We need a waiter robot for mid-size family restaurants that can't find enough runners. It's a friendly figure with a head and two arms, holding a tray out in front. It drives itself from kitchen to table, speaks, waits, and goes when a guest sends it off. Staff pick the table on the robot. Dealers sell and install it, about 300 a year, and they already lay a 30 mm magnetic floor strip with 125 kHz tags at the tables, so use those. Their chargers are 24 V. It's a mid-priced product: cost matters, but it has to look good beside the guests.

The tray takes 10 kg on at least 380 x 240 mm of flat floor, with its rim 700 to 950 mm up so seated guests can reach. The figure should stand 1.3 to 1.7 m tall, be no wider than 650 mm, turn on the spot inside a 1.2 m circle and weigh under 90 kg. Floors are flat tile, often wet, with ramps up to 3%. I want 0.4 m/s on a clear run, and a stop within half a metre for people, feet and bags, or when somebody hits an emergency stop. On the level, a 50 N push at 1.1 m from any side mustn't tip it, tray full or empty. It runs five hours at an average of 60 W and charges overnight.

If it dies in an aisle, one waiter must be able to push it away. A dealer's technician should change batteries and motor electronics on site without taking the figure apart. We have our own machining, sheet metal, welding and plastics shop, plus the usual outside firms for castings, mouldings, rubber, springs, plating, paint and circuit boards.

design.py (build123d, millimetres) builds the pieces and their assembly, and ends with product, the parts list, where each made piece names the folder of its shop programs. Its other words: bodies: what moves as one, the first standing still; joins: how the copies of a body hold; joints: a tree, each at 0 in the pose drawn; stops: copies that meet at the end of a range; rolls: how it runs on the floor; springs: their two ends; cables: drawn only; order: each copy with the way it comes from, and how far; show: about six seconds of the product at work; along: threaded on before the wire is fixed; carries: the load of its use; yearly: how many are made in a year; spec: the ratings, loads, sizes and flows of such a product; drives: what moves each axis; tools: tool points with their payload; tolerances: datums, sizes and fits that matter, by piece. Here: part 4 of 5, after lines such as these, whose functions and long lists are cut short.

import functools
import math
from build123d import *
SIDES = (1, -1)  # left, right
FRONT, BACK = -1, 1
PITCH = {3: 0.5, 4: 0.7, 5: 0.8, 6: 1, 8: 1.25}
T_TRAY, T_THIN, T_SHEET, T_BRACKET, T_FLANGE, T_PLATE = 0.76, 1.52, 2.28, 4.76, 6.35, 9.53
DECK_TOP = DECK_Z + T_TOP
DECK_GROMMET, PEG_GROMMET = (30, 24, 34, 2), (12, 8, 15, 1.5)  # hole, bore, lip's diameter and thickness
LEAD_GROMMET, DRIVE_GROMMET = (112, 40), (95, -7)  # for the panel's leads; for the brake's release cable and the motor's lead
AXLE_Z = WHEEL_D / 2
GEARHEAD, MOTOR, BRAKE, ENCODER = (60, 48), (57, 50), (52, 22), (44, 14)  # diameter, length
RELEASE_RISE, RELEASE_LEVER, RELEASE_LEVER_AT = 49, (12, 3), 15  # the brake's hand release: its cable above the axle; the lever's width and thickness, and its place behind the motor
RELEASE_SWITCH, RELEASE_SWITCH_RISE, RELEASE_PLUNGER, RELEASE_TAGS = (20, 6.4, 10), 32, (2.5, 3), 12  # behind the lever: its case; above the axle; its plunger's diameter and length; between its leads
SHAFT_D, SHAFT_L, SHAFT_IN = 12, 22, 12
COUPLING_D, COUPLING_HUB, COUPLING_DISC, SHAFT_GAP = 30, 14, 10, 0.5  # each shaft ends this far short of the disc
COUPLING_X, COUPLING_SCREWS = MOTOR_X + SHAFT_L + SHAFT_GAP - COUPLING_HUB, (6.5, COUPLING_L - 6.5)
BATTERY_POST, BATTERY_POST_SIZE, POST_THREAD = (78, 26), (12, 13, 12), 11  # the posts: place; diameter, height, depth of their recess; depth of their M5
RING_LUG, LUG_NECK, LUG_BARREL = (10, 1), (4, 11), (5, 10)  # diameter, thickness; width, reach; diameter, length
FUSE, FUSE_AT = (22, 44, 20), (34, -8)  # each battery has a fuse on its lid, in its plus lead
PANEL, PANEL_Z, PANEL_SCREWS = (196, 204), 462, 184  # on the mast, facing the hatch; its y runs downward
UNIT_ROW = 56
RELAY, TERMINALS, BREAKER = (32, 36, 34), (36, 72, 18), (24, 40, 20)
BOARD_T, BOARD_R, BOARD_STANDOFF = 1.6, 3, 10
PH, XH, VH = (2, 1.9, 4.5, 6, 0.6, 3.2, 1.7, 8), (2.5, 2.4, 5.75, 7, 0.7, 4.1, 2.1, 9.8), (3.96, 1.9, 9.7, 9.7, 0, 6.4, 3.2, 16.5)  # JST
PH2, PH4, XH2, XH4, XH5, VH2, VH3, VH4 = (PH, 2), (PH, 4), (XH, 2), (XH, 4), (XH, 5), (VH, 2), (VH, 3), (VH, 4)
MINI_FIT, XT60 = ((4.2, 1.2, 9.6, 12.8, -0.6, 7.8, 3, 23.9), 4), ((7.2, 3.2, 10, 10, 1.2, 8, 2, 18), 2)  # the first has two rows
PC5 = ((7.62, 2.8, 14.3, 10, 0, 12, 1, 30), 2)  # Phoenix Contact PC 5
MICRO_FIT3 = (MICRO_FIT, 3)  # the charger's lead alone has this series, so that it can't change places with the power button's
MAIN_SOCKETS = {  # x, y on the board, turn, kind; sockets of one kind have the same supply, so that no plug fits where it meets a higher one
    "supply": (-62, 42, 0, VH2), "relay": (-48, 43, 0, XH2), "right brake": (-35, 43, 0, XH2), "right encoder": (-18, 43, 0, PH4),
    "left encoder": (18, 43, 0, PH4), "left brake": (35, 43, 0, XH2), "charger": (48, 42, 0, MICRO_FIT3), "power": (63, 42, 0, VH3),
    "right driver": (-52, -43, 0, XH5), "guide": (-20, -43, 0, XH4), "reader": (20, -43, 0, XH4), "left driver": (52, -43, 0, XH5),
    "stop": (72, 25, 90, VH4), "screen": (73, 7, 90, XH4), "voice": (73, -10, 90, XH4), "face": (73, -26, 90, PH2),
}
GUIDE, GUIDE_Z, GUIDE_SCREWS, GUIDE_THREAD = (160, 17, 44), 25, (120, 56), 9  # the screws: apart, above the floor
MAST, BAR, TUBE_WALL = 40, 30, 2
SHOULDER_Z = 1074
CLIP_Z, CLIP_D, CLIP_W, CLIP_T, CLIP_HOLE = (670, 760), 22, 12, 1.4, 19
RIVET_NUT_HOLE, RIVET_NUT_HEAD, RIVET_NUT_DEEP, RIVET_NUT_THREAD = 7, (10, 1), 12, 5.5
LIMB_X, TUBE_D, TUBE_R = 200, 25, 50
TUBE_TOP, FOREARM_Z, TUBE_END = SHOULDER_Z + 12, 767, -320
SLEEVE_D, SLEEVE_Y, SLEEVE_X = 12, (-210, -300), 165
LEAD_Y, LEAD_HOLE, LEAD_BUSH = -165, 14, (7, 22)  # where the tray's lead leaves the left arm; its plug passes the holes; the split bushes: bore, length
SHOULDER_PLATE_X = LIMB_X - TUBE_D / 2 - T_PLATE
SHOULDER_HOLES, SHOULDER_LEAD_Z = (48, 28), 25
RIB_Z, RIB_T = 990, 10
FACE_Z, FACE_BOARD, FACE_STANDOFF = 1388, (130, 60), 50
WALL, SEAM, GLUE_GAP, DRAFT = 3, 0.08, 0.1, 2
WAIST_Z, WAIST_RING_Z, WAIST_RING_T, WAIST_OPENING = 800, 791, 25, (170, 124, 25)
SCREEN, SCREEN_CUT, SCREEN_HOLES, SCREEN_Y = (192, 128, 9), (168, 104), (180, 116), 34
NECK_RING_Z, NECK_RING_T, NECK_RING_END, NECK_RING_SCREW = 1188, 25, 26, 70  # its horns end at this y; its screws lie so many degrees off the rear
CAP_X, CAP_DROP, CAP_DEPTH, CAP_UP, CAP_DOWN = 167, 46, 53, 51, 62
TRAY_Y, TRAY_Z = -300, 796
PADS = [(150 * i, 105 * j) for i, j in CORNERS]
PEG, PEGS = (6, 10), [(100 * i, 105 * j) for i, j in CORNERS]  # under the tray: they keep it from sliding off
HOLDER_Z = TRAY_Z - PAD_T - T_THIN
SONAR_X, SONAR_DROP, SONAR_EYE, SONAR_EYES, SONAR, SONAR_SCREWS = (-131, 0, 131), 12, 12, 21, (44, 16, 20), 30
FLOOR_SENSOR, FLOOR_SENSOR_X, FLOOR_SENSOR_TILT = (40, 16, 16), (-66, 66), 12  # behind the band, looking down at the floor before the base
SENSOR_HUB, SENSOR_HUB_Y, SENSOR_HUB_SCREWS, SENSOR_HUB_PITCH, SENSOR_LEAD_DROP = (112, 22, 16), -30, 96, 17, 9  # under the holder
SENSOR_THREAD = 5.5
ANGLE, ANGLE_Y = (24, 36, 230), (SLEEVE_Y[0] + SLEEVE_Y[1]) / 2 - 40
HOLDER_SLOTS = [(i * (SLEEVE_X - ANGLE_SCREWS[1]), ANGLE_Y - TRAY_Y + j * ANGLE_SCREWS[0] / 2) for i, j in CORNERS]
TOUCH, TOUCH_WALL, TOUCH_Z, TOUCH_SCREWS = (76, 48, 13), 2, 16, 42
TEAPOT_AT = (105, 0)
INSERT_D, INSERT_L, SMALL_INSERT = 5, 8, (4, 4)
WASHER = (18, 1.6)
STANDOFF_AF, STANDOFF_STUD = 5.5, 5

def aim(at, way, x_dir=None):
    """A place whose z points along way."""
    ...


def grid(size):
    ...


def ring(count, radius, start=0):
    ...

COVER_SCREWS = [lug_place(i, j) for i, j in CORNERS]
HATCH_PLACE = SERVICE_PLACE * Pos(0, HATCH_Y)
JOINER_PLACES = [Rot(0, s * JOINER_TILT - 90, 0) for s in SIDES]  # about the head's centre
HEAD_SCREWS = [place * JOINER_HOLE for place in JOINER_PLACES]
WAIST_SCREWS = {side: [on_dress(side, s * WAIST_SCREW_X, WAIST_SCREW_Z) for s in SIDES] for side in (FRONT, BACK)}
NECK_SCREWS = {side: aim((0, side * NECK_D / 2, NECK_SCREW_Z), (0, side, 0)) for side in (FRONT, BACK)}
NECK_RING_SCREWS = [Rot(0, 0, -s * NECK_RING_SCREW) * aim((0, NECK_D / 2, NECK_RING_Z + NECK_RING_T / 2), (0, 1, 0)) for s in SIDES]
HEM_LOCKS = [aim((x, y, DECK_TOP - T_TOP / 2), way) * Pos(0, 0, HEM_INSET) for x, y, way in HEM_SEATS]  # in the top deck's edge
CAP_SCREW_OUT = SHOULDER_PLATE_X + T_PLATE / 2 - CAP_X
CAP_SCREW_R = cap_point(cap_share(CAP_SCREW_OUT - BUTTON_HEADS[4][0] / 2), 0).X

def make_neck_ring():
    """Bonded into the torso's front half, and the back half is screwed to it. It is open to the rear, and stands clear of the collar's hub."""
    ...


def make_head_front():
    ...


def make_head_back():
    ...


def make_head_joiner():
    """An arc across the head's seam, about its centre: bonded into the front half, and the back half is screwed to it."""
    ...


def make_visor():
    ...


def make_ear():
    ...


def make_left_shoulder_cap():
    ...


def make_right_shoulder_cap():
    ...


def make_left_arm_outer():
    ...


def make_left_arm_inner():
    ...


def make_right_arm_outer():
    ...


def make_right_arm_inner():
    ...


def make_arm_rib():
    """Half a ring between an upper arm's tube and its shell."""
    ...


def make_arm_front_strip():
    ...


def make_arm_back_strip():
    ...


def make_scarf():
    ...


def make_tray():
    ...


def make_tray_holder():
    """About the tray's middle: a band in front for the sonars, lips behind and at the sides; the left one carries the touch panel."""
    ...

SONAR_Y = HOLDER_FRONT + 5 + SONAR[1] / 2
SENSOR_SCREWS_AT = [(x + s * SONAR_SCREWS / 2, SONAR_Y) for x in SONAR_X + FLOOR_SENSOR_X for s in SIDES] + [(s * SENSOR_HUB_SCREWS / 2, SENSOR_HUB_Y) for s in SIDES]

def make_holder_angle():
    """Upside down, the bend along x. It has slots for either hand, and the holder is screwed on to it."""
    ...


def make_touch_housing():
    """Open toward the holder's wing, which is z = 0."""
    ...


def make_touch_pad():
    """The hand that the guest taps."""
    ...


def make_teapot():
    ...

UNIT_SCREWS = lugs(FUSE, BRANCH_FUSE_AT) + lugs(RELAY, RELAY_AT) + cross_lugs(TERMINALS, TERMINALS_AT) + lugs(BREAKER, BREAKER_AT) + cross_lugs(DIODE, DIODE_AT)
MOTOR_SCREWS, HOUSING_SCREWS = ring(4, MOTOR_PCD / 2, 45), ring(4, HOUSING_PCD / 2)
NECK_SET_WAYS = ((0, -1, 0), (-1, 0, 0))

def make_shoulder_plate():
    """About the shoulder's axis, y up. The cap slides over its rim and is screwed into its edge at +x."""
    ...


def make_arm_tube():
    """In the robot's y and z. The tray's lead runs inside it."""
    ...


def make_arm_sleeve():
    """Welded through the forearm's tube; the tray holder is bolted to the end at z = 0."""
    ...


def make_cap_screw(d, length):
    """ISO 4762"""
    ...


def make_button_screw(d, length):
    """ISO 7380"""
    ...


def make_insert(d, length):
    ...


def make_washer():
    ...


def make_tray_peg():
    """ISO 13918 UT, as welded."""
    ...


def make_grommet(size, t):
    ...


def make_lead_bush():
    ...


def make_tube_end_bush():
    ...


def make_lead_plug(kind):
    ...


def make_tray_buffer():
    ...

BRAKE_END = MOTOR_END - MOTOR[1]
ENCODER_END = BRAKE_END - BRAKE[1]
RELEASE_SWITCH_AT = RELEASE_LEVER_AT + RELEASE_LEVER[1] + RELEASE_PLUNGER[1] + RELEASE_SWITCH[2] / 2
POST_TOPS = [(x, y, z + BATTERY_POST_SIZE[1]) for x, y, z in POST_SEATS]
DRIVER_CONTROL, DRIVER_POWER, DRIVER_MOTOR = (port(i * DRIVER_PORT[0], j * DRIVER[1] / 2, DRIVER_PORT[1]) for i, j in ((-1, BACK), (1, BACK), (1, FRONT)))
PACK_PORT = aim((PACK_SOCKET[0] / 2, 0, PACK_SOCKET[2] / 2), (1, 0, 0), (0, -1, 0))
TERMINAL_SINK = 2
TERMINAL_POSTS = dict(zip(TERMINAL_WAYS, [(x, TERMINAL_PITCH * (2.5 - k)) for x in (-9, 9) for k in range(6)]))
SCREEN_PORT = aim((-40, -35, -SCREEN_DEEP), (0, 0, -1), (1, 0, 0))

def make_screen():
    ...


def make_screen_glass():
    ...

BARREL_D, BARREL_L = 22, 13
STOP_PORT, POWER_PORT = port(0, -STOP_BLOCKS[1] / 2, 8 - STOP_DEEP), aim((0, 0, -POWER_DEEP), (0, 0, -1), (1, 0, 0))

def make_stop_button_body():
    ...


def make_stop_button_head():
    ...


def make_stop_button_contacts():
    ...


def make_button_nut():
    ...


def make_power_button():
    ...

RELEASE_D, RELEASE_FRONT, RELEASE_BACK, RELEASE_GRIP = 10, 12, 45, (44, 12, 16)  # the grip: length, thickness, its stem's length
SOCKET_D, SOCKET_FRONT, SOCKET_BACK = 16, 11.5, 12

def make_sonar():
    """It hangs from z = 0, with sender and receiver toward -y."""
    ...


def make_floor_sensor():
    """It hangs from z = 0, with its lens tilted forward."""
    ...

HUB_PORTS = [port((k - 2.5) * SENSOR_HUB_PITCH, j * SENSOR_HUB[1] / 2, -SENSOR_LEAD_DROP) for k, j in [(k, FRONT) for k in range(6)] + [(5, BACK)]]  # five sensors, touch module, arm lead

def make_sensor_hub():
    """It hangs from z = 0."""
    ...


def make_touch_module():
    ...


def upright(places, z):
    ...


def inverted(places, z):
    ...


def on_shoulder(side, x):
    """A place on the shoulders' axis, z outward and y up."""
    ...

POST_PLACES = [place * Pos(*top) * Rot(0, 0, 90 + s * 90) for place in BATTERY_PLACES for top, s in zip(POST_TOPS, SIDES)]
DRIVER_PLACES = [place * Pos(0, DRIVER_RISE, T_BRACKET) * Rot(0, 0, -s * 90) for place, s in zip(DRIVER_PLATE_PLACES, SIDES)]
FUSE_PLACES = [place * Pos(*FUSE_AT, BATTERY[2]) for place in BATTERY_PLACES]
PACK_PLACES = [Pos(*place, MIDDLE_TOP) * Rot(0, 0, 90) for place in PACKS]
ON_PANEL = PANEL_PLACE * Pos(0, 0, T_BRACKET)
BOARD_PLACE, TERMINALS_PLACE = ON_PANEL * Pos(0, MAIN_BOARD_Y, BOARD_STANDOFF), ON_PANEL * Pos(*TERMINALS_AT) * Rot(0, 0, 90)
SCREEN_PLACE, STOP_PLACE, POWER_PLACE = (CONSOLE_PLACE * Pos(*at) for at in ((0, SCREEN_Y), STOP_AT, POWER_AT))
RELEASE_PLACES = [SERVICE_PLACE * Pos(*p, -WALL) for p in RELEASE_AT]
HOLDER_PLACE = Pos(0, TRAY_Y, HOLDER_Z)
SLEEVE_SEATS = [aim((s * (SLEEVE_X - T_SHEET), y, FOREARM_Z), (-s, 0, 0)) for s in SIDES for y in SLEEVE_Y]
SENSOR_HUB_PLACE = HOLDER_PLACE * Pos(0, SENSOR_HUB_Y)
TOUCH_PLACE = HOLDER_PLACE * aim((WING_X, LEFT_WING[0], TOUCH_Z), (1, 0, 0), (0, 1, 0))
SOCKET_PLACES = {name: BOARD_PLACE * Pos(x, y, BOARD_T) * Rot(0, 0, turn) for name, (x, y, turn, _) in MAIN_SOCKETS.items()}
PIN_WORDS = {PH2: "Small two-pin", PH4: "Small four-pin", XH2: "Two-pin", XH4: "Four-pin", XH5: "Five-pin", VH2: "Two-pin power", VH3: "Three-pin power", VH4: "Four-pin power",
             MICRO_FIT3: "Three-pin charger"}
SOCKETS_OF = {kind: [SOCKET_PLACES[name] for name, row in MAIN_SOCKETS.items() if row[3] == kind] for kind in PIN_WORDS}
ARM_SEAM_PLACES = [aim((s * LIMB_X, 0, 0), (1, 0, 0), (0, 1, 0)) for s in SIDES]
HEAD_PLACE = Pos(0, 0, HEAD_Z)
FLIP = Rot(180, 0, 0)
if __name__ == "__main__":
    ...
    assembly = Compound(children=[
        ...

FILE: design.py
        Pos(0, 0, NECK_RING_Z) * make_neck_ring(),  # Neck ring-1
        *[place * Pos(0, 0, -WALL - 0.5) * make_insert(4, INSERT_L) for place in NECK_RING_SCREWS],  # Neck insert
        *[place * make_button_screw(4, 12) for side in (FRONT, BACK) for place in WAIST_SCREWS[side]],  # Waist screw
        *[place * make_button_screw(4, 12) for place in NECK_RING_SCREWS + list(NECK_SCREWS.values())],  # Neck screw
        SCREEN_PLACE * make_screen(),  # Touch screen-1
        SCREEN_PLACE * make_screen_glass(),  # Touch screen glass-1
        *[SCREEN_PLACE * place * make_button_screw(3, 8) for place in inverted(grid(SCREEN_HOLES), -WALL)],  # Screen screw
        SCREEN_PLACE * SCREEN_PORT * make_lead_plug(XH4),  # Screen plug-1
        STOP_PLACE * make_stop_button_body(),  # Stop button body-1
        STOP_PLACE * make_stop_button_head(),  # Stop button head-1
        STOP_PLACE * make_button_nut(),  # Stop button nut-1
        STOP_PLACE * make_stop_button_contacts(),  # Stop button contacts-1
        STOP_PLACE * STOP_PORT * make_lead_plug(VH4),  # Stop button plug-1
        POWER_PLACE * make_power_button(),  # Power button-1
        POWER_PLACE * make_button_nut(),  # Power button nut-1
        POWER_PLACE * POWER_PORT * make_lead_plug(VH3),  # Power button plug-1
        HEAD_PLACE * make_head_front(),  # Head front-1
        HEAD_PLACE * make_head_back(),  # Head back-1
        *[HEAD_PLACE * place * make_head_joiner() for place in JOINER_PLACES],  # Head joiner
        *[HEAD_PLACE * place * Pos(0, 0, -WALL - 0.5) * make_insert(4, INSERT_L) for place in HEAD_SCREWS],  # Head insert
        *[HEAD_PLACE * place * Pos(0, 0, SEAM / 2) * make_button_screw(4, 12) for place in HEAD_SCREWS],  # Head screw
        HEAD_PLACE * make_visor(),  # Visor-1
        *[HEAD_PLACE * Rot(0, s * 90, 0) * make_ear() for s in SIDES],  # Ear
        Pos(0, 0, 0) * make_scarf(),  # Scarf-1

        *[aim((s * (SHOULDER_PLATE_X + T_PLATE / 2), 0, SHOULDER_Z), (1, 0, 0), (0, 1, 0)) * make_shoulder_plate() for s in SIDES],  # Shoulder plate
        *[on_shoulder(s, SHOULDER_PLATE_X + T_PLATE) * Pos(*p) * make_cap_screw(6, 20) for s in SIDES for p in grid(SHOULDER_HOLES)],  # Shoulder screw
        *[Pos(s * LIMB_X, 0) * make_arm_tube() for s in SIDES],  # Arm tube
        *[aim((s * SLEEVE_X, y, FOREARM_Z), (s, 0, 0)) * make_arm_sleeve() for s in SIDES for y in SLEEVE_Y],  # Arm sleeve
        *[Pos(s * LIMB_X, 0, RIB_Z) * Rot(0, 0, 90 - s * k * 90) * make_arm_rib() for s in SIDES for k in SIDES],  # Arm rib
        *[place * make_arm_front_strip() for place in ARM_SEAM_PLACES],  # Arm front strip
        *[place * make_arm_back_strip() for place in ARM_SEAM_PLACES],  # Arm back strip
        Pos(LIMB_X, 0) * make_left_arm_outer(),  # Left arm outer-1
        Pos(LIMB_X, 0) * make_left_arm_inner(),  # Left arm inner-1
        aim((LIMB_X - TUBE_D / 2 + TUBE_WALL + 3, LEAD_Y, FOREARM_Z), (-1, 0, 0)) * make_lead_bush(),  # Lead bush-1
        on_shoulder(1, SHOULDER_PLATE_X + T_PLATE - LEAD_BUSH[1]) * Pos(0, SHOULDER_LEAD_Z) * make_lead_bush(),  # Lead bush-2
        Pos(LIMB_X, 0, TUBE_TOP) * make_tube_end_bush(),  # Tube end bush-1
        Pos(-LIMB_X, 0) * make_right_arm_outer(),  # Right arm outer-1
        Pos(-LIMB_X, 0) * make_right_arm_inner(),  # Right arm inner-1
        on_shoulder(1, CAP_X) * make_left_shoulder_cap(),  # Left shoulder cap-1
        on_shoulder(-1, CAP_X) * make_right_shoulder_cap(),  # Right shoulder cap-1
        *[aim((s * (CAP_X + CAP_SCREW_OUT), CAP_SCREW_R, SHOULDER_Z), (0, 1, 0)) * make_button_screw(4, 12) for s in SIDES],  # Shoulder cap screw

        HOLDER_PLACE * make_tray_holder(),  # Tray holder-1
        *[aim((s * SLEEVE_X, ANGLE_Y, HOLDER_Z), (0, 0, -1), (0, s, 0)) * make_holder_angle() for s in SIDES],  # Holder angle
        *[place * make_washer() for place in SLEEVE_SEATS],  # Angle washer
        *[place * Pos(0, 0, WASHER[1]) * make_cap_screw(6, 12) for place in SLEEVE_SEATS],  # Angle screw with thread lock
        *[HOLDER_PLACE * place * make_button_screw(4, 8) for place in upright(HOLDER_SLOTS, T_THIN)],  # Holder screw with thread lock
        *[HOLDER_PLACE * Pos(x, SONAR_Y) * make_sonar() for x in SONAR_X],  # Ultrasonic sensor
        *[HOLDER_PLACE * Pos(x, SONAR_Y) * make_floor_sensor() for x in FLOOR_SENSOR_X],  # Floor sensor
        SENSOR_HUB_PLACE * make_sensor_hub(),  # Sensor hub-1
        *[SENSOR_HUB_PLACE * place * make_lead_plug(XH4) for place in HUB_PORTS],  # Sensor hub plug
        *[HOLDER_PLACE * place * make_button_screw(3, 6) for place in upright(SENSOR_SCREWS_AT, T_THIN)],  # Sensor screw
        *[HOLDER_PLACE * place * make_tray_buffer() for place in inverted(PADS, T_THIN)],  # Tray buffer
        *[HOLDER_PLACE * Pos(*p) * make_grommet(PEG_GROMMET, T_THIN) for p in PEGS],  # Peg grommet
        TOUCH_PLACE * make_touch_housing(),  # Touch housing-1
        *[TOUCH_PLACE * Pos(s * TOUCH_SCREWS / 2, 0) * FLIP * make_insert(3, SMALL_INSERT[1]) for s in SIDES],  # Touch insert
        *[TOUCH_PLACE * Pos(s * TOUCH_SCREWS / 2, 0, -T_THIN) * FLIP * make_button_screw(3, 6) for s in SIDES],  # Touch screw
        TOUCH_PLACE * make_touch_module(),  # Touch module-1
        TOUCH_PLACE * Pos(0, 0, TOUCH[2]) * make_touch_pad(),  # Touch pad-1
        Pos(0, TRAY_Y, TRAY_Z) * make_tray(),  # Tray-1
        *[Pos(0, TRAY_Y) * place * make_tray_peg() for place in inverted(PEGS, TRAY_Z)],  # Tray peg
        Pos(TEAPOT_AT[0], TRAY_Y + TEAPOT_AT[1], TRAY_Z + T_TRAY) * make_teapot(),  # Teapot-1
    ])


# ---------------------------------------------------------------- pieces

S235, FREE_CUTTING, AL_SHEET, AL_BAR = "mild steel S235", "free-cutting steel 11SMnPb30", "aluminium 5052-H32", "aluminium 6061-T6"
WHITE, RED, BLACK = "#f4f2ea paint", "#a8281a paint", "black paint"
MADE = [  # material, finish, pieces
    ("ABS", WHITE, ["Skirt front", "Skirt back", "Hatch", "Torso front", "Torso back", "Head front", "Head back", "Left arm outer", "Left arm inner", "Right arm outer", "Right arm inner"]),
    ("ABS", RED, ["Base cover", "Left shoulder cap", "Right shoulder cap", "Ear"]),
    ("ABS", "white plastic", ["Hem ring", "Waist ring", "Hatch strip", "Arm rib", "Head joiner", "Skirt rib", "Torso rib", "Neck ring", "Arm front strip", "Arm back strip", "Sensor bracket"]),
    ("ABS", "dark grey plastic", ["Touch housing", "Front skid"]),
    ("acrylic", "#2a1414 plastic", ["Visor"]),  # smoked
    ("stainless steel 304", "stainless steel", ["Tray", "Touch pad"]),
    (S235, WHITE, ["Tray holder", "Holder angle"]),
    (S235, BLACK, ["Chassis plate", "Castor bridge", "Cover lug", "Middle deck", "Top deck", "Battery tray", "Mast foot", "Mast", "Mast head", "Saddle", "Shoulder bar", "Shoulder flange",
                   "Neck post", "Shoulder plate", "Arm tube", "Arm sleeve", "Driver plate"]),
    (S235, "zinc steel", ["Swing arm cheek", "Swing arm web", "Pivot block"]),
    (FREE_CUTTING, "zinc steel", ["Lower pillar", "Upper pillar", "Spring post", "Hem bush"]),
    (FREE_CUTTING, "blackened steel", ["Bearing housing", "Bearing spacer", "Outer spacer"]),
    ("steel C45", "blackened steel", ["Axle", "Pivot pin"]),
    ("spring steel", "blackened steel", ["Wheel spring"]),
    (AL_SHEET, "aluminium", ["Electrics panel", "Voice plate", "Face bracket"]),
    (AL_BAR, "aluminium", ["Wheel hub", "Neck collar"]),
    ("rubber NR", "black rubber", ["Tyre", "Bump buffer", "Droop buffer", "Battery mat"]),
    ("FR4", "green plastic", ["Main board", "Face board"]),
]
STANDARD = {
    "ISO7380 M3x6": ["Main board screw", "Face board screw", "Face standoff screw", "Loudspeaker screw", "Sensor screw", "Touch screw"],
    "ISO7380 M3x8": ["Screen screw"],
    "ISO7380 M4x8": ["Battery tray screw", "Unit screw with thread lock", "Driver screw with thread lock", "Pack socket screw", "Voice module screw", "Face bracket screw",
                     "Holder screw with thread lock"],
    "ISO7380 M4x12": ["Bracket screw", "Guide screw", "Cover screw with nylon lock patch", "Hatch screw", "Waist screw", "Neck screw", "Head screw", "Shoulder cap screw"],
    "ISO7380 M4x16": ["Reader screw"],
    "ISO7380 M6x8": ["Castor screw with thread lock"],
    "ISO7380 M6x20": ["Chassis screw with thread lock", "Wheel screw with thread lock"],
    "ISO7380 M8x20": ["Pillar screw"],
    "ISO4762 M4x12": ["Housing screw with thread lock"],
    "ISO4762 M5x10": ["Terminal screw"],
    "ISO4762 M5x12": ["Motor screw with thread lock"],
    "ISO4762 M5x16": ["Cable clip screw"],
    "ISO4762 M5x20": ["Voice plate screw", "Panel screw"],
    "ISO4762 M6x12": ["Post screw with thread lock", "Angle screw with thread lock", "Hem screw", "Skid screw with nylon lock patch"],
    "ISO4762 M6x16": ["Saddle screw"],
    "ISO4762 M6x20": ["Shoulder screw"],
    "ISO4762 M8x20": ["Mast bolt"],
    "ISO4762 M8x110": ["Deck bolt"],
    "ISO4026 M4x8": ["Coupling set screw with thread lock"],
    "ISO4026 M4x12": ["Hem set screw with thread lock"],
    "ISO4026 M6x10": ["Pivot set screw with thread lock", "Neck set screw with thread lock"],
    "ISO4026 M6x12": ["Neck locating screw with thread lock"],
    "ISO10511 M4": ["Reader nut"],
    "ISO2338 5x16": ["Shoulder dowel"],
    "INSERT M3x4": ["Touch insert"],
    "INSERT M4x8": ["Waist insert", "Hatch insert", "Head insert", "Neck insert"],
    "BEARING 6002": ["Bearing inner ring", "Bearing outer ring"],  # sealed both sides
    "FOOT 20x3": ["Tray buffer"],
}


def thread(d, start, end, male=False, pitch=None):
    return {"male": male, "d": d, "pitch": pitch or PITCH[d], "from": list(start), "to": list(end)}


def bought(name, material, finish, grams, *threads, **words):
    return {"bought": name, "material": material, "finish": finish, "grams": grams, **({"threads": list(threads)} if threads else {}), **words}


def standoff(length, stud, grams):
    kind = f"male-female hexagon standoff M3 x {length} + {STANDOFF_STUD}" if stud else f"female-female hexagon standoff M3 x {length}"
    return bought(kind + ", 5.5 across flats, brass", "brass", "brass", grams,
                  thread(3, (0, 0, 0), (0, 0, -STANDOFF_STUD if stud else STANDOFF_STUD), stud), thread(3, (0, 0, length), (0, 0, length - STANDOFF_STUD)))


CASTOR_UNIT = "swivel castor, top plate 60 x 60, 50 x 20 rubber, 40 kg"
GEAR_MOTOR = "brushless planetary gear motor 24 V 60 W, 50:1, 60 rpm, 7 N m, with encoder and spring brake 0.1 N m with hand release and release microswitch"
STOP_UNIT = "emergency stop mushroom button for a 22 mm hole, twist release, 2 NC, 6 A"
POWER_UNIT = "latching push button for a 22 mm hole, with lit ring, 24 V 5 A"
CHARGE_UNIT = "keyed panel socket GX16, 3 female contacts, 7 A"
RELEASE_UNIT = "turn-to-lock T-handle pull cable for a 10 mm hole, with 5 mm sheath"
SCREEN_UNIT = "serial touch screen 7 inch, panel mount, 12 V 4 W"
LARGE_WASHER = bought("large or penny washer ISO7093 M6, 18 x 1.6, zinc steel", "mild steel", "zinc steel", 2.8)
CONNECTORS = {  # the socket's and the plug's name, grams
    PH2: ("JST B2B-PH-K, 2 A", "JST PHR-2, 2 A", 0.1), PH4: ("JST B4B-PH-K, 2 A", "JST PHR-4, 2 A", 0.2),
    XH2: ("JST B2B-XH-A, 3 A", "JST XHP-2, 3 A", 0.2), XH4: ("JST B4B-XH-A, 3 A", "JST XHP-4, 3 A", 0.4), XH5: ("JST B5B-XH-A, 3 A", "JST XHP-5, 3 A", 0.5),
    VH2: ("JST B2P-VH-FB-B, 10 A", "JST VHR-2N, 10 A", 0.8), VH3: ("JST B3P-VH-FB-B, 10 A", "JST VHR-3N, 10 A", 1.2), VH4: ("JST B4P-VH-FB-B, 10 A", "JST VHR-4N, 10 A", 1.6),
    MICRO_FIT3: ("Molex Micro-Fit 3.0 43650-0315, 8.5 A", "Molex Micro-Fit 3.0 43645-0300, with contacts for 0.75 mm2, 8.5 A", 0.8),
    MINI_FIT: (None, "Molex Mini-Fit Jr 2 x 4, 9 A", 3.5), XT60: (None, "XT60, female contacts, 30 A", 3.5), PC5: (None, "Phoenix Contact PC 5/2-ST1-7.62, for wire to 6 mm2, 32 A", 9.5),
}
UNIT_PLUGS = {  # the plug's kind, and the unit that each copy goes into
    "Driver control plug": (XH5, ["Motor driver-1", "Motor driver-2"]), "Driver power plug": (PC5, ["Motor driver-1", "Motor driver-2"]),
    "Motor plug": (MINI_FIT, ["Motor driver-1", "Motor driver-2"]), "Pack plug": (XT60, ["Pack socket-1", "Pack socket-2"]), "Face plug": (XH2, ["Face socket-1"]),
    "Voice bus plug": (XH4, ["Voice module-1"] * 2), "Loudspeaker plug": (XH2, ["Voice module-1"]), "Sensor hub plug": (XH4, ["Sensor hub-1"] * len(HUB_PORTS)),
    "Screen plug": (XH4, ["Touch screen-1"]), "Stop button plug": (VH4, ["Stop button contacts-1"]), "Power button plug": (VH3, ["Power button-1"]),
}


def lead_plug(kind):
    return bought("keyed plug " + CONNECTORS[kind][1], "PA6", "white plastic", CONNECTORS[kind][2])


def hung_by(apart):
    """The two threads in the top of a unit under the tray holder."""
    return [thread(3, (s * apart / 2, 0, 0), (s * apart / 2, 0, -SENSOR_THREAD)) for s in SIDES]


UNITS = {
    "Castor plate": bought(CASTOR_UNIT, "zinc steel", "zinc steel", 86),
    "Castor fork": bought(CASTOR_UNIT, "zinc steel", "zinc steel", 93),
    "Castor wheel": bought(CASTOR_UNIT, "rubber", "grey rubber", 33),
    "Gearhead": bought(GEAR_MOTOR, "steel", "steel", 950, *[thread(5, (x, y, 0), (x, y, -10)) for x, y in MOTOR_SCREWS]),
    "Drive motor": bought(GEAR_MOTOR, "steel", BLACK, 700),
    "Motor brake": bought(GEAR_MOTOR, "steel", "zinc steel", 280),
    "Brake lever": bought(GEAR_MOTOR, "steel", "zinc steel", 16),
    "Brake release switch": bought(GEAR_MOTOR, "PA6", "black plastic", 4),
    "Motor encoder": bought(GEAR_MOTOR, "PC", "black plastic", 40),
    "Output shaft": bought(GEAR_MOTOR, "steel", "steel", 30),
    "Coupling": bought("Oldham coupling 30 x 38, steel hubs 14 long, keyed bores 12, 15 N m", "steel", "blackened steel", 135,
                       *[thread(4, (0, -COUPLING_D / 2, z), (0, -SHAFT_D / 2, z)) for z in COUPLING_SCREWS]),
    "Coupling key": bought("parallel key DIN6885 A 4 x 4 x 12, steel C45", "steel C45", "bright steel", 1.4),
    "Wheel key": bought("parallel key DIN6885 A 5 x 5 x 16, steel C45", "steel C45", "bright steel", 2.9),
    "Shaft circlip": bought("shaft circlip DIN 471 15 x 1, groove 14.3 x 1.1", "spring steel", "blackened spring steel", 0.7, flexible=True),
    "Bore circlip": bought("bore circlip DIN 472 32 x 1.2, groove 33.7 x 1.3", "spring steel", "blackened spring steel", 2.3, flexible=True),
    "Pivot block spring pin": bought("slotted spring pin ISO 8752 4 x 16, heavy duty", "spring steel", "blackened spring steel", 0.9),
    "Pivot bush": bought("flanged sintered bush 12 x 18 x 8, flange 24 x 3", "sintered bronze SINT-A50, oil-soaked", "bronze", 11.4),
    "Wheel washer": LARGE_WASHER,
    "Hem washer": LARGE_WASHER,
    "Angle washer": LARGE_WASHER,
    "Main board standoff": standoff(BOARD_STANDOFF, True, 2.2),
    "Face board standoff": standoff(FACE_STANDOFF, False, 10.4),
    "Middle deck grommet": bought("rubber grommet for a 30 mm hole, 30 x 24, 5 mm panel", "rubber", "black rubber", 3.5, flexible=True),
    "Top deck grommet": bought("rubber grommet for a 30 mm hole, 30 x 24, 10 mm panel", "rubber", "black rubber", 5, flexible=True),
    "Rivet nut": bought("blind rivet nut M5, flat head, sheet 0.5-3, steel", "zinc steel", "zinc steel", 2, thread(5, (0, 0, RIVET_NUT_THREAD - RIVET_NUT_DEEP), (0, 0, -RIVET_NUT_DEEP))),
    "Peg grommet": bought("rubber grommet for a 12 mm hole, 12 x 8, 1.5 mm panel", "rubber", "black rubber", 0.5, flexible=True),
    "Tray peg": bought("weld pin 6 x 10, ISO 13918 UT, stainless steel A2", "stainless steel 304", "stainless steel", 2.3),
    "Lead bush": bought("split rubber cable bush for a 14 mm hole, bore 7, 22 long", "rubber", "black rubber", 3),
    "Tube end bush": bought("rubber cable bush for the end of a 25 x 2 tube", "rubber", "black rubber", 3),
    "Terminal boot": bought("insulating rubber boot for a battery terminal", "rubber", "black rubber", 2.5),
    "Ring lug": bought("insulated ring lug M5 for 2.5 mm2", "copper", "tin", 1.2),
    **{f"{word} socket": bought("keyed board socket " + CONNECTORS[kind][0], "PA6 with tinned pins", "white plastic", CONNECTORS[kind][2]) for kind, word in PIN_WORDS.items()},
    **{f"{word} plug": lead_plug(kind) for kind, word in PIN_WORDS.items()},
    **{name: lead_plug(kind) for name, (kind, _) in UNIT_PLUGS.items()},
    "Face socket": bought("keyed side-entry board socket JST S2B-XH-A, 3 A", "PA6 with tinned pins", "white plastic", 0.2),
    "Pack socket": bought("keyed chassis socket XT60, 30 A", "PA6", "yellow plastic", 10),
    "Cable clip": bought("nylon cable clamp for a 22 mm bundle, M5", "PA6", "black plastic", 2),
    "Battery": bought("sealed lead-acid battery 12 V 22 Ah", "ABS", "dark grey plastic", 6400, *[thread(5, (x, y, z), (x, y, z - POST_THREAD)) for x, y, z in POST_TOPS]),
    "Battery strap": bought("lashing strap, 25 mm webbing with cam buckle", "fabric", "black cloth", 70),
    "Motor driver": bought("brushless motor driver 24 V 8 A, for 18 to 36 V, with a 32 A supply socket, speed, direction and enable inputs, ramp, stall cut-out and alarm output", "aluminium", BLACK, 260),
    "Drive relay": bought("power relay, 24 V coil, 40 A contact", "PA6", "black plastic", 45),
    "Terminal block": bought("distribution terminal block, 12 ways bridged 4 + 4 + 4, 30 A", "PA6", "grey plastic", 85),
    "Circuit breaker": bought("push-to-reset thermal circuit breaker 24 V 15 A", "PA6", "black plastic", 30),
    "Return diode": bought("Schottky diode module 100 V 20 A, insulated metal base, screw terminals", "PA6", "black plastic", 20),
    "Fuse holder": bought("in-line blade fuse holder with 20 A fuse, self-adhesive base", "PA6", "black plastic", 25),
    "Branch fuse holder": bought("blade fuse holder with 5 A fuse", "PA6", "black plastic", 25),
    "Guide sensor": bought("magnetic guide sensor, 16 points, RS-485, 12 V 0.8 W", "aluminium", "#e08a1e paint", 220,
                           *[thread(4, (s * GUIDE_SCREWS[0] / 2, 0, GUIDE_SCREWS[1] - GUIDE_Z), (s * GUIDE_SCREWS[0] / 2, -GUIDE_THREAD, GUIDE_SCREWS[1] - GUIDE_Z)) for s in SIDES]),
    "Card reader": bought("RFID card reader 125 kHz, RS-485, 12 V 0.8 W", "ABS", "blue plastic", 110),
    "Voice module": bought("MP3 voice module with amplifier, RS-485, 12 V 3 W", "ABS", "black plastic", 45),
    "Loudspeaker": bought("loudspeaker 2 inch, 8 ohm, 5 W", "zinc steel", "blackened steel", 90),
    "Touch screen": bought(SCREEN_UNIT, "ABS", "dark grey plastic", 400, *[thread(3, (x, y, 0), (x, y, 6.5)) for x, y in grid(SCREEN_HOLES)]),
    "Touch screen glass": bought(SCREEN_UNIT, "glass", "#16283c plastic", 50),
    "Stop button body": bought(STOP_UNIT, "PA6", "yellow plastic", 14, thread(BARREL_D, (0, 0, -BARREL_L), (0, 0, 0), True, 1.5)),
    "Stop button head": bought(STOP_UNIT, "PA6", "red plastic", 14),
    "Stop button nut": bought(STOP_UNIT, "PA6", "grey plastic", 4, thread(BARREL_D, (0, 0, -WALL - 4), (0, 0, -WALL), pitch=1.5)),
    "Stop button contacts": bought(STOP_UNIT, "PA6", "grey plastic", 28),
    "Power button": bought(POWER_UNIT, "stainless steel 304", "stainless steel", 34, thread(BARREL_D, (0, 0, -BARREL_L), (0, 0, 0), True, 1)),
    "Power button nut": bought(POWER_UNIT, "brass", "nickel", 5, thread(BARREL_D, (0, 0, -WALL - 4), (0, 0, -WALL), pitch=1)),
    "Charge socket": bought(CHARGE_UNIT, "zinc", "nickel", 12, thread(SOCKET_D, (0, 0, 0), (0, 0, SOCKET_FRONT), True, 1)),
    "Charge socket nut": bought(CHARGE_UNIT, "brass", "nickel", 1.4, thread(SOCKET_D, (0, 0, WALL), (0, 0, WALL + 2), pitch=1)),
    "Brake release guide": bought(RELEASE_UNIT, "zinc steel", "zinc steel", 28, thread(RELEASE_D, (0, 0, 0), (0, 0, RELEASE_FRONT), True, 1)),
    "Brake release nut": bought(RELEASE_UNIT, "zinc steel", "zinc steel", 2.8, thread(RELEASE_D, (0, 0, WALL), (0, 0, WALL + 4), pitch=1)),
    "Brake release grip": bought(RELEASE_UNIT, "PA6", "black plastic", 10),
    "Ultrasonic sensor": bought("ultrasonic distance sensor 0.03 to 4.5 m, separate sender and receiver, RS-485, 12 V 0.2 W", "ABS", "black plastic", 22, *hung_by(SONAR_SCREWS)),
    "Floor sensor": bought("infrared time-of-flight distance sensor, 8 x 8 zones over 45 degrees, 0.02 to 2 m, RS-485, 12 V 0.3 W", "ABS", "black plastic", 14, *hung_by(SONAR_SCREWS)),
    "Sensor hub": bought("passive RS-485 junction box, 7 keyed sockets", "ABS", "black plastic", 35, *hung_by(SENSOR_HUB_SCREWS)),
    "Touch module": bought("capacitive touch switch module, potted, RS-485, 12 V 0.1 W", "ABS", "black plastic", 6),
    "Scarf": bought("printed scarf", "fabric", "#e0a020 cloth", 60),
    "Teapot": bought("teapot", "stainless steel 304", "stainless steel", 600, prop=True),
}


def each(name, count):
    return [f"{name}-{k + 1}" for k in range(count)]


def own(name, unit, count=1):
    """The copies that belong to unit 1, 2, ... where each unit has count of them."""
    return each(name, unit * count)[-count:]


def joined(how, first, *others):
    return [[copy, first, how] for group in others for copy in ([group] if isinstance(group, str) else group)]


SOCKETS, PLUGS = ([copy for kind, word in PIN_WORDS.items() for copy in each(f"{word} {part}", len(SOCKETS_OF[kind]))] for part in ("socket", "plug"))
HANDS = (("left", 1, 1), ("right", 2, -1))  # name, number, side
CASTOR_NAMES = ("front left", "front right", "rear left", "rear right")


def swing_arm_copies(n):
    counts = {"Swing arm web": 1, "Swing arm cheek": 2, "Pivot bush": 2, "Gearhead": 1, "Drive motor": 1, "Motor brake": 1, "Brake lever": 1, "Brake release switch": 1, "Motor encoder": 1,
              "Motor screw with thread lock": 4, "Bearing housing": 1, "Housing screw with thread lock": 4, "Bearing outer ring": 2, "Outer spacer": 1, "Bore circlip": 1}
    return [copy for name, count in counts.items() for copy in own(name, n, count)]


def wheel_copies(n):
    counts = {"Output shaft": 1, "Coupling key": 2, "Coupling": 1, "Coupling set screw with thread lock": 2, "Axle": 1, "Bearing inner ring": 2, "Bearing spacer": 1, "Shaft circlip": 1, "Wheel key": 1,
              "Wheel hub": 1, "Tyre": 1, "Wheel washer": 1, "Wheel screw with thread lock": 1}
    return [copy for name, count in counts.items() for copy in own(name, n, count)]


def side_joins(hand, n):
    outer, inner, ribs = f"{hand.title()} arm outer-1", f"{hand.title()} arm inner-1", own("Arm rib", n, 2)
    return [
        *joined("weld", f"Swing arm web-{n}", own("Swing arm cheek", n, 2)),
        *[[bush, cheek, "press"] for bush, cheek in zip(own("Pivot bush", n, 2), own("Swing arm cheek", n, 2))], *joined("press", f"Axle-{n}", own("Bearing inner ring", n, 2)),
        *joined("overmould", f"Wheel hub-{n}", f"Tyre-{n}"),  # vulcanised on
        *joined("press", f"Spring post-{n}", f"Bump buffer-{n}", f"Droop buffer-{n}"),
        *joined("weld", f"Arm tube-{n}", f"Shoulder plate-{n}", own("Arm sleeve", n, 2)),  # TIG
        *joined("press", f"Shoulder flange-{n}", own("Shoulder dowel", n, 2)),
        *joined("glue", f"Arm tube-{n}", ribs), *joined("glue", outer, ribs[0], inner), *joined("glue", inner, ribs[1]),
        *[[f"Arm {seam} strip-{n}", half, "glue"] for seam in ("front", "back") for half in (outer, inner)],
        *[[f"Skirt rib-{n}", f"Skirt {half}-1", "glue"] for half in ("front", "back")], [f"Torso rib-{n}", "Torso front-1", "glue"],
        *[[pin, seat, "press"] for pin in own("Pivot block spring pin", n, 2) for seat in (f"Pivot block-{n}", "Chassis plate-1")],
        *joined("glue", "Head front-1", f"Ear-{n}", f"Head joiner-{n}"), *joined("press", f"Head joiner-{n}", f"Head insert-{n}"),
    ]


# ---------------------------------------------------------------- order of assembly

def put(copies, *moves):
    """A step: the copies, and their straight moves from their place outward."""
    return {"put": [copies] if isinstance(copies, str) else copies, **({"path": [[round(v, 2) for v in move] for move in moves]} if moves else {})}


def unit(name, steps, *moves):
    """Built aside, then put in as one."""
    return [{"group": name, "steps": steps}, put("@" + name, *moves)]


def up(travel):
    return (0, 0, travel)


def along(place, travel):
    return tuple(Plane(place).z_dir * travel)


def drive_steps(hand, n, s):
    def out(travel):
        return (s * travel, 0, 0)
    bearings = list(zip(own("Bearing inner ring", n, 2), own("Bearing outer ring", n, 2)))
    bushes, keys = own("Pivot bush", n, 2), own("Coupling key", n, 2)
    motor = [put([f"{name}-{n}" for name in ("Gearhead", "Drive motor", "Motor brake", "Brake lever", "Brake release switch", "Motor encoder", "Output shaft")]), put(keys[0], up(20))]
    axle = [put(f"Axle-{n}"), put(list(bearings[1]), out(-70)), put([f"Bearing spacer-{n}", f"Outer spacer-{n}"], out(-60)), put(list(bearings[0]), out(-50)), put(f"Shaft circlip-{n}", out(-40)),
            put([keys[1], f"Wheel key-{n}"], up(20))]
    housing = [put(f"Bearing housing-{n}"), *unit(f"{hand} axle", axle, out(70)), put(f"Bore circlip-{n}", out(40))]
    drive = [
        put(f"Swing arm web-{n}"), put(own("Swing arm cheek", n, 2), up(-20)), put(bushes[0], out(-8), up(-60)), put(bushes[1], out(8), up(-60)),
        *unit(f"{hand} motor", motor, out(-40)), put(own("Motor screw with thread lock", n, 4), out(14), up(-70)),  # the key reaches them through the other cheek
        put(f"Coupling-{n}", out(60)), *unit(f"{hand} housing", housing, out(40)), put(own("Housing screw with thread lock", n, 4), out(70)),
        put(own("Coupling set screw with thread lock", n, 2), up(-40)),
        *unit(f"{hand} wheel", [put(f"Wheel hub-{n}"), put(f"Tyre-{n}", out(50))], out(60)),  # the tyre comes moulded on its hub
        put(f"Wheel washer-{n}", out(20)), put(f"Wheel screw with thread lock-{n}", out(30)),
    ]
    return [*unit(f"{hand} drive", drive, up(190)), put(f"Pivot pin-{n}", out(140)), put(f"Pivot set screw with thread lock-{n}", up(100))]


def arm_steps(hand, n, s):
    """The tray's lead is drawn through the left arm's tube, with both its plugs on, before the shells are bonded."""
    def out(travel):
        return (s * travel, 0, 0)
    ribs = own("Arm rib", n, 2)
    bushes = [put("Lead bush-1", out(-40)), put("Lead bush-2", out(-40)), put("Tube end bush-1", up(20), out(40))] if hand == "left" else []
    arm = [
        put(f"Arm tube-{n}"), put(own("Arm sleeve", n, 2), out(-60)), put(f"Shoulder plate-{n}", out(-30)), put(ribs[0], out(40)), put(ribs[1], out(-40)),
        put(f"{hand.title()} arm outer-1", out(50)), put([f"Arm front strip-{n}", f"Arm back strip-{n}"], out(-60)), put(f"{hand.title()} arm inner-1", out(-60)), *bushes,
    ]
    return [*unit(f"{hand} arm", arm, out(130)), put(own("Shoulder screw", n, 4), out(120))]


def driver_steps(_, n, s):
    return [put(f"Motor driver-{n}", (s * 90, 0, 0)), put(own("Driver screw with thread lock", n, 2), (s * 90, 0, 0)),
            put([f"Driver control plug-{n}", f"Driver power plug-{n}"], (0, 20, 0), (s * 90, 0, 0)), put(f"Motor plug-{n}", (0, -20, 0), (s * 90, 0, 0))]

def battery_steps(n):
    """Each block is wired on the bench with its own fuse and plug, and slides in alone with its boots on. No lead joins the two."""
    steps = [put(f"Battery-{n}"), *[put(own(name, n, 2), up(30)) for name in ("Ring lug", "Terminal screw", "Terminal boot")], put(f"Fuse holder-{n}", up(30))]
    return unit(f"battery {n}", steps, up(22), (0, 260, 0))


WAIST_PLACES = WAIST_SCREWS[FRONT] + WAIST_SCREWS[BACK]
ORDER = [
    put("Chassis plate-1"), put(each("Castor bridge", 4) + each("Cover lug", 4), up(60)),
    *[put([f"Castor plate-{n}", f"Castor fork-{n}", f"Castor wheel-{n}"], up(-70)) for n in (1, 2, 3, 4)], put(each("Castor screw with thread lock", 16), up(-90)),
    put(each("Pivot block", 2) + each("Spring post", 2) + each("Lower pillar", 4), up(60)), put(each("Pivot block spring pin", 4), up(-30)),
    put(each("Chassis screw with thread lock", 10) + each("Pillar screw", 4), up(-50)),
    put(each("Front skid", 2), up(-30)), put(each("Skid screw with nylon lock patch", 2), up(-40)),
    put(each("Droop buffer", 2), up(160)),
    *[step for hand in HANDS for step in drive_steps(*hand)],
    put(each("Wheel spring", 2), up(70)), put(each("Bump buffer", 2), up(60)),
    *unit("sensors", [put("Sensor bracket-1"), put("Card reader-1", up(50)), put(each("Reader screw", 2), up(60)), put(each("Reader nut", 2), up(-30)),
                      put("Guide sensor-1", (0, -30, 0)), put(each("Guide screw", 2), (0, 130, 0))], up(160)),
    put(each("Bracket screw", 4), up(160)),
    put("Battery tray-1", up(160)), put(each("Battery tray screw", 4), up(160)), put("Battery mat-1", up(160)),
    *unit("middle deck", [put("Middle deck-1"), put(each("Driver plate", 2), up(20)), put(each("Middle deck grommet", 4), up(20)), put(each("Pack socket", 2), up(20)),
                          put(each("Pack socket screw", 4), up(30))], up(30)),
    put(each("Post screw with thread lock", 2), up(90)), put(each("Upper pillar", 4), up(90)),
    *unit("top deck", [put("Top deck-1"), put(each("Top deck grommet", 4), up(20))], up(30)),
    put(each("Deck bolt", 4), up(140)),
    *[step for hand in HANDS for step in driver_steps(*hand)],
    *unit("mast", [put("Mast foot-1"), put("Mast-1", up(20)), put("Mast head-1", up(20)), put(each("Rivet nut", 6)[:2], (70, 0, 0)), put(each("Rivet nut", 6)[2:], (0, 70, 0)),
                   put(each("Cable clip", 2), (60, 0, 0)), put(each("Cable clip screw", 2), (70, 0, 0))], up(40)),
    put(each("Mast bolt", 4), up(80), (0, 330, 0)),
    *unit("panel", [put("Electrics panel-1"), put(each("Main board standoff", 6) + ["Branch fuse holder-1", "Drive relay-1", "Terminal block-1", "Circuit breaker-1", "Return diode-1"], (0, 40, 0)),
                    put(each("Unit screw with thread lock", len(UNIT_SCREWS)), (0, 50, 0))], (0, 260, 0)),
    put(each("Panel screw", 2), (0, 260, 0)),
    *unit("skirt", [
        put("Skirt back-1"), put(each("Hatch strip", 2), along(HATCH_PLACE, -230)), put(each("Hatch insert", 4), along(HATCH_PLACE, -230)),
        put("Charge socket-1", along(HATCH_PLACE, -230)), put("Charge socket nut-1", along(HATCH_PLACE, 20)),
        *unit("hem", [put("Hem ring-1"), put(each("Hem bush", 6), up(-20)), put(each("Hem washer", 6), up(20)), put(each("Hem screw", 6), up(30))], (0, -380, 0)),
        put(each("Skirt rib", 2), (0, -220, 0)),
        *unit("waist", [put("Waist ring-1"), *[put(f"Waist insert-{k + 1}", along(place, 30)) for k, place in enumerate(WAIST_PLACES)]], (0, -280, 0)),
        put("Skirt front-1", (0, -200, 0))], up(820)),
    *[put(f"Hem set screw with thread lock-{n}", along(place, 110)) for n, place in enumerate(HEM_LOCKS, 1)],
    # Through the hatch
    put(each("Brake release guide", 2), along(HATCH_PLACE, -30), up(110), (0, 220, 0)), *[put(each(f"Brake release {part}", 2), along(HATCH_PLACE, 90)) for part in ("nut", "grip")],
    *unit("main board", [put("Main board-1"), put(SOCKETS, (0, 20, 0))], (0, 260, 0)), put(each("Main board screw", 6), (0, 260, 0)), put(PLUGS, (0, 260, 0)),
    put("Hatch-1", along(HATCH_PLACE, 120)), put(each("Hatch screw", 4), along(HATCH_PLACE, 120)),
    *unit("voice", [put("Voice plate-1"), put(["Loudspeaker-1", "Voice module-1"], (0, 40, 0)), put(each("Loudspeaker screw", 4) + each("Voice module screw", 2), (0, 30, 0))], (0, 260, 0)),
    put(each("Voice plate screw", 2), (0, 260, 0)), put(["Voice bus plug-1", "Loudspeaker plug-1"], up(-15), (0, 260, 0)),
    *unit("shoulders", [put("Saddle-1"), put("Shoulder bar-1", up(20)), put("Shoulder flange-1", (20, 0, 0)), put("Shoulder flange-2", (-20, 0, 0)), put("Neck post-1", up(40)),
                        *[put(own("Shoulder dowel", n, 2), (s * 20, 0, 0)) for _, n, s in HANDS]], up(40)),
    put(each("Saddle screw", 4), up(170)), put("Neck collar-1", up(50)),
    put("Neck locating screw with thread lock-1", Vector(NECK_SET_WAYS[1]) * 280), put("Neck set screw with thread lock-1", Vector(NECK_SET_WAYS[0]) * 280),
    put("Face bracket-1", up(20)), put(each("Face bracket screw", 2), up(200)), put(each("Face board standoff", 4), (0, -260, 0)), put(each("Face standoff screw", 4), (0, 260, 0)),
    *unit("face board", [put("Face board-1"), put("Face socket-1", (0, -20, 0))], (0, -200, 0)),
    put(each("Face board screw", 4), (0, -200, 0)), put("Face plug-1", up(-20), (0, -200, 0)),
    *unit("front", [
        put("Torso front-1"), put(each("Torso rib", 2), (0, 40, 0)),
        *unit("neck", [put("Neck ring-1"), *[put(f"Neck insert-{n}", along(place, 20)) for n, place in enumerate(NECK_RING_SCREWS, 1)]], (0, 80, 0))], (0, -260, 0)),
    *[put(f"Waist screw-{n}", along(place, 200)) for n, place in enumerate(WAIST_SCREWS[FRONT], 1)],
    *[step for hand in HANDS for step in arm_steps(*hand)], put("Voice bus plug-2", up(15), (0, 260, 0)),
    *unit("back", [
        put("Torso back-1"), put(["Touch screen-1", "Touch screen glass-1"], (0, 40, 0)), put(each("Screen screw", 4), (0, -130, 0)),
        put(["Stop button body-1", "Stop button head-1"], (0, 30, 0)), put("Power button-1", (0, 60, 0)), put(["Stop button nut-1", "Power button nut-1"], (0, -120, 0)),
        put("Stop button contacts-1", (0, -120, 0)), put(["Screen plug-1", "Power button plug-1"], (0, -120, 0)), put("Stop button plug-1", up(-15), (0, -120, 0))], (0, 260, 0)),
    *[put(f"Waist screw-{n}", along(place, 200)) for n, place in enumerate(WAIST_SCREWS[BACK], 3)],
    *[put(f"Neck screw-{n}", along(place, 280)) for n, place in enumerate(NECK_RING_SCREWS, 1)],
    *unit("face", [
        put("Head front-1"), put("Visor-1", (0, 140, 0)), put("Ear-1", (40, 0, 0)), put("Ear-2", (-40, 0, 0)),
        *[step for n, place in enumerate(HEAD_SCREWS, 1) for step in unit(f"joiner {n}", [put(f"Head joiner-{n}"), put(f"Head insert-{n}", along(place, 20))], (0, 120, 0))]], (0, -260, 0)),
    put("Head back-1", (0, 260, 0)), *[put(f"Head screw-{n}", along(place, 60)) for n, place in enumerate(HEAD_SCREWS, 1)],
    put("Neck screw-3", (0, -240, 0)), put("Neck screw-4", (0, 240, 0)),
    *[step for hand, n, s in HANDS for step in (put(f"{hand.title()} shoulder cap-1", (s * 120, 0, 0)), put(f"Shoulder cap screw-{n}", (0, 120, 0)))],
    *[put(own(name, n, count), (-s * 40, 0, 0), up(80)) for _, n, s in HANDS for name, count in (("Holder angle", 1), ("Angle washer", 2), ("Angle screw with thread lock", 2))],
    *unit("tray holder", [
        put("Tray holder-1"), put(each("Ultrasonic sensor", 3), (0, 9, 0), up(-40)),
        put(each("Floor sensor", 2) + ["Sensor hub-1"], up(-40)), put(each("Sensor hub plug", 6), (0, -15, 0), up(-40)),
        put(each("Sensor screw", 12) + each("Tray buffer", 4) + each("Peg grommet", 4), up(50)),
        *unit("touch panel", [put("Touch housing-1"), put(each("Touch insert", 2) + ["Touch module-1"], (-20, 0, 0)), put("Touch pad-1", (20, 0, 0))], (20, 0, 0)),
        put(each("Touch screw", 2), (-20, 0, 0), up(40))], up(80), (0, -320, 0)),
    put(each("Holder screw with thread lock", 4), up(80)), put("Sensor hub plug-7", (0, 15, 0), up(-40), (0, -280, 0)),
    *battery_steps(1), *battery_steps(2), {"put": ["Battery strap-1"], "in_place": "tied"}, put(each("Pack plug", 2), (0, 160, 0)),
    put("Base cover-1", (0, -500, 0)), put("Base cover-2", (0, 300, 0)), *[put(f"Cover screw with nylon lock patch-{n}", along(place, 40)) for n, place in enumerate(COVER_SCREWS, 1)],
    {"put": ["Scarf-1"], "in_place": "tied"}, *unit("tray", [put("Tray-1"), put(each("Tray peg", 4), up(-20))], up(50), (0, -340, 0)), put("Teapot-1", up(60), (0, -260, 0)),
]


# ---------------------------------------------------------------- cables

def cable(d, finish, *corners, body="frame", rest="frame"):
    """A lead through corners, each rounded to a little over three diameters or to its fourth number. Its first straight rides on body, and what follows on rest."""
    points, through = [Vector(tuple(corner)[:3]) for corner in corners], []
    ways = [(b - a).normalized() for a, b in zip(points, points[1:])]
    stations = [(points[0], ways[0])]
    for corner, point, before, after in zip(corners[1:], points[1:], ways, ways[1:]):
        cut = (tuple(corner)[3:] or (3.3 * d,))[0] * math.tan(math.radians(before.get_angle(after)) / 2)
        stations += [(point - before * cut, before), (point + after * cut, after)]
    for k, (point, way) in enumerate(stations + [(points[-1], ways[-1])]):
        through.append([body if k < 2 else rest, [round(v, 2) for v in point], [round(v, 4) for v in way]])
    return {"d": d, "finish": finish + " rubber", "through": through}


def over(point, z):
    """The corner above or below a point."""
    return (tuple(point)[0], tuple(point)[1], z)


def at(place, *point):
    return (place * Pos(*point)).position


def plugged(place, kind, pin=0, out=0):
    """Where a lead leaves its plug, so many pitches beside the middle; or a corner further out."""
    return at(place, pin * kind[0][0], 0, kind[0][-1] + out)


def socket(name, pin=0):
    return plugged(SOCKET_PLACES[name], MAIN_SOCKETS[name][3], pin)


def terminal(way):
    return at(TERMINALS_PLACE, *TERMINAL_POSTS[way], TERMINALS[2] - TERMINAL_SINK)


def on_unit(size, middle, post):
    return at(ON_PANEL * Pos(*middle), *post, size[2] - TERMINAL_SINK)


def behind(point, y):
    """The corner straight out from a point on the panel."""
    return (point.X, y, point.Z)


LANE, UNIT_Z = 6.5, PANEL_Z - UNIT_ROW  # between leads in a grommet; the height of the panel's lower row
JUMPERS = {"breaker": 56, "to relay": 71, "from relay": 74, "to fuse": 62, "supply": 68, "board minus": 77, "coil": 68, "charger": 77, "to diode": 60, "from diode": 86}  # the y at which each runs before the panel
DROPS = {  # leads that go down through the decks: the y before the panel, column and row in the grommet
    "left driver": (62, 0, -1), "left plus": (80, 1, 1), "left minus": (68, 1, 0), "left encoder": (89, -1, 0), "left brake": (74, -1, -1), "reader": (89, 0, 0),
    "right driver": (65, -1, -1), "right plus": (80, 0, -1), "right minus": (86, 0, 0), "right encoder": (101, -1, 0), "right brake": (92, 0, 1), "guide": (86, 0.8, 1.2),
    "pack plus": (95, -1, 1), "pack minus": (110, -1, 1),
}
RISERS = {"face": (68, 4), "voice": (80, 2), "screen": (98, 0), "stop": (107, 1), "power": (71, 3)}  # leads that go up the mast: the y before the panel, place in the clips
LOOPS = {"screen": (70, 50, 770), "stop": (70, 56, 760), "power": (44, 38, 770)}  # x and y at which the slack hangs, and how low
PIGTAIL_Z = (236, 228)  # where the batteries' leads cross under the top deck
UNDER_DECK = {"encoder": 150, "switch": 143, "brake": 138, "floor": 162}  # heights of the runs under the middle deck, clear of the sprung motors


def jumper(d, finish, name, start, end):
    return cable(d, finish, start, behind(start, JUMPERS[name]), behind(end, JUMPERS[name]), end)


def drop(name, start, s, z, beside=0):
    """The corners of a lead from the panel, down its side and through the grommet to a height. A second core runs beside the first."""
    level, column, row = DROPS[name]
    level, x, y = level + beside, s * (LEAD_GROMMET[0] + column * LANE), LEAD_GROMMET[1] + row * LANE + beside
    return [start, behind(start, level), (x, level, start.Z), (x, level, DECK_TOP + 80), (x, y, DECK_TOP + 25), (x, y, z)]


def riser(name, z=None):
    """The corners of a lead from the main board to above the upper clip."""
    (level, k), start = RISERS[name], socket(name)
    x, y = ring(len(RISERS), LANE)[k]
    clip = (MAST / 2 + RIVET_NUT_HEAD[1] + CLIP_T + CLIP_D / 2 + x, y - CLIP_HOLE)
    return [start, behind(start, level), (start.X, level, PANEL_Z + PANEL[1] / 2), over(clip, CLIP_Z[0] - 25), over(clip, z or WAIST_Z + 20 + 7 * k)]


def looped(name, end, z):
    """A riser whose slack hangs in a loop, so that the torso's back can be held aside while it is plugged. It comes up again before its unit."""
    run, (x, y, low) = riser(name), LOOPS[name]
    return [*run, (x, y, run[-1][2]), (x, y, low), (end.X, y, low), (end.X, y, z)]


def on_can(s, x, y, size):
    """A point on top of a round part of the gear motor."""
    return (s * x, y, AXLE_Z + math.sqrt((size[0] / 2) ** 2 - y**2))


def drive_cables(hand, n, s):
    arm, driver, handle = f"{hand} swing arm", DRIVER_PLACES[n - 1], RELEASE_PLACES[n - 1]
    motor_hole, release_hole, release_z = (s * (DRIVE_GROMMET[0] + 3), DRIVE_GROMMET[1] - 6), (s * (DRIVE_GROMMET[0] - 3), 0), AXLE_Z + RELEASE_RISE
    motor, brake, encoder = on_can(s, BRAKE_END + 10, motor_hole[1], MOTOR), on_can(s, BRAKE_END - 9, 14, BRAKE), on_can(s, ENCODER_END - ENCODER[1] / 2 - 3, -16, ENCODER)
    coil = on_can(s, BRAKE_END - 9, -14, BRAKE)
    switch_in, switch_out = ((s * (BRAKE_END - RELEASE_SWITCH_AT), j * RELEASE_TAGS / 2, AXLE_Z + RELEASE_SWITCH_RISE + RELEASE_SWITCH[1]) for j in (BACK, FRONT))
    phases, pull = plugged(driver * DRIVER_MOTOR, MINI_FIT, out=26), at(handle, 0, 0, -2 * RELEASE_BACK)

    def to_driver(d, finish, name, start, place, kind, pin=0):
        turn = plugged(driver * place, kind, pin, 20)
        return cable(d, finish, *drop(name, start, s, turn.Z), turn, plugged(driver * place, kind, pin))

    def from_motor(d, finish, part, start, z, pin=0, beside=0):
        return cable(d, finish, start, over(start, z), *drop(f"{hand} {part}", socket(f"{hand} {part}", pin), s, z, beside)[::-1], body=arm)
    return [
        to_driver(4, "grey", f"{hand} driver", socket(f"{hand} driver"), DRIVER_CONTROL, XH5),
        to_driver(3.5, "red", f"{hand} plus", terminal(f"{hand} plus"), DRIVER_POWER, PC5, -0.5),
        to_driver(3.5, "black", f"{hand} minus", terminal(f"{hand} minus"), DRIVER_POWER, PC5, 0.5),
        cable(7, "black", motor, over(motor, 140), over(motor_hole, 140), over(motor_hole, phases.Z), (motor_hole[0], phases.Y, phases.Z), phases, plugged(driver * DRIVER_MOTOR, MINI_FIT), body=arm),
        from_motor(2, "red", "brake", switch_in, UNDER_DECK["switch"], -0.5, s * XH[0]),  # board, release switch, coil and back
        cable(2, "red", switch_out, over(switch_out, release_z), over(coil, release_z), coil, body=arm, rest=arm),
        from_motor(2, "black", "brake", brake, UNDER_DECK["brake"], 0.5),
        from_motor(4, "grey", "encoder", encoder, UNDER_DECK["encoder"]),
        cable(5, "black", (s * BRAKE_END, 0, release_z), (*release_hole, release_z, 40), (*release_hole, pull.Z, 40), (*pull, 40), at(handle, 0, 0, -RELEASE_BACK), body=arm),  # the release's sheath
        cable(1.5, "grey", (s * BRAKE_END, 0, release_z), (s * (BRAKE_END - RELEASE_LEVER_AT - RELEASE_LEVER[1]), 0, release_z), body=arm),  # and its wire
    ]


def battery_cables(n):
    """One block's pigtail: plus through its fuse, and minus, to its plug."""
    plus, minus = (at(place, LUG_NECK[1] + LUG_BARREL[1], 0, LUG_BARREL[0] / 2) for place in POST_PLACES[2 * n - 2:2 * n])
    fuse_in, fuse_out = (over(at(FUSE_PLACES[n - 1], 0, j * FUSE[1] / 2, 0), plus.Z) for j in (BACK, FRONT))
    plug = PACK_PLACES[n - 1] * PACK_PORT

    def to_plug(finish, start, way, pin, z, out):
        rise, turn = Vector(start) + Vector(way) * 12, plugged(plug, XT60, pin, out)
        return cable(3.5, finish, start, rise, over(rise, z), over(turn, z), turn, plugged(plug, XT60, pin))
    return [
        cable(3.5, "red", plus, (fuse_in[0], plus.Y, plus.Z), fuse_in),
        to_plug("red", fuse_out, (0, -1, 0), -0.5, PIGTAIL_Z[n - 1], 18), to_plug("black", minus, (1, 0, 0), 0.5, PIGTAIL_Z[n - 1] + 4, 24),
    ]
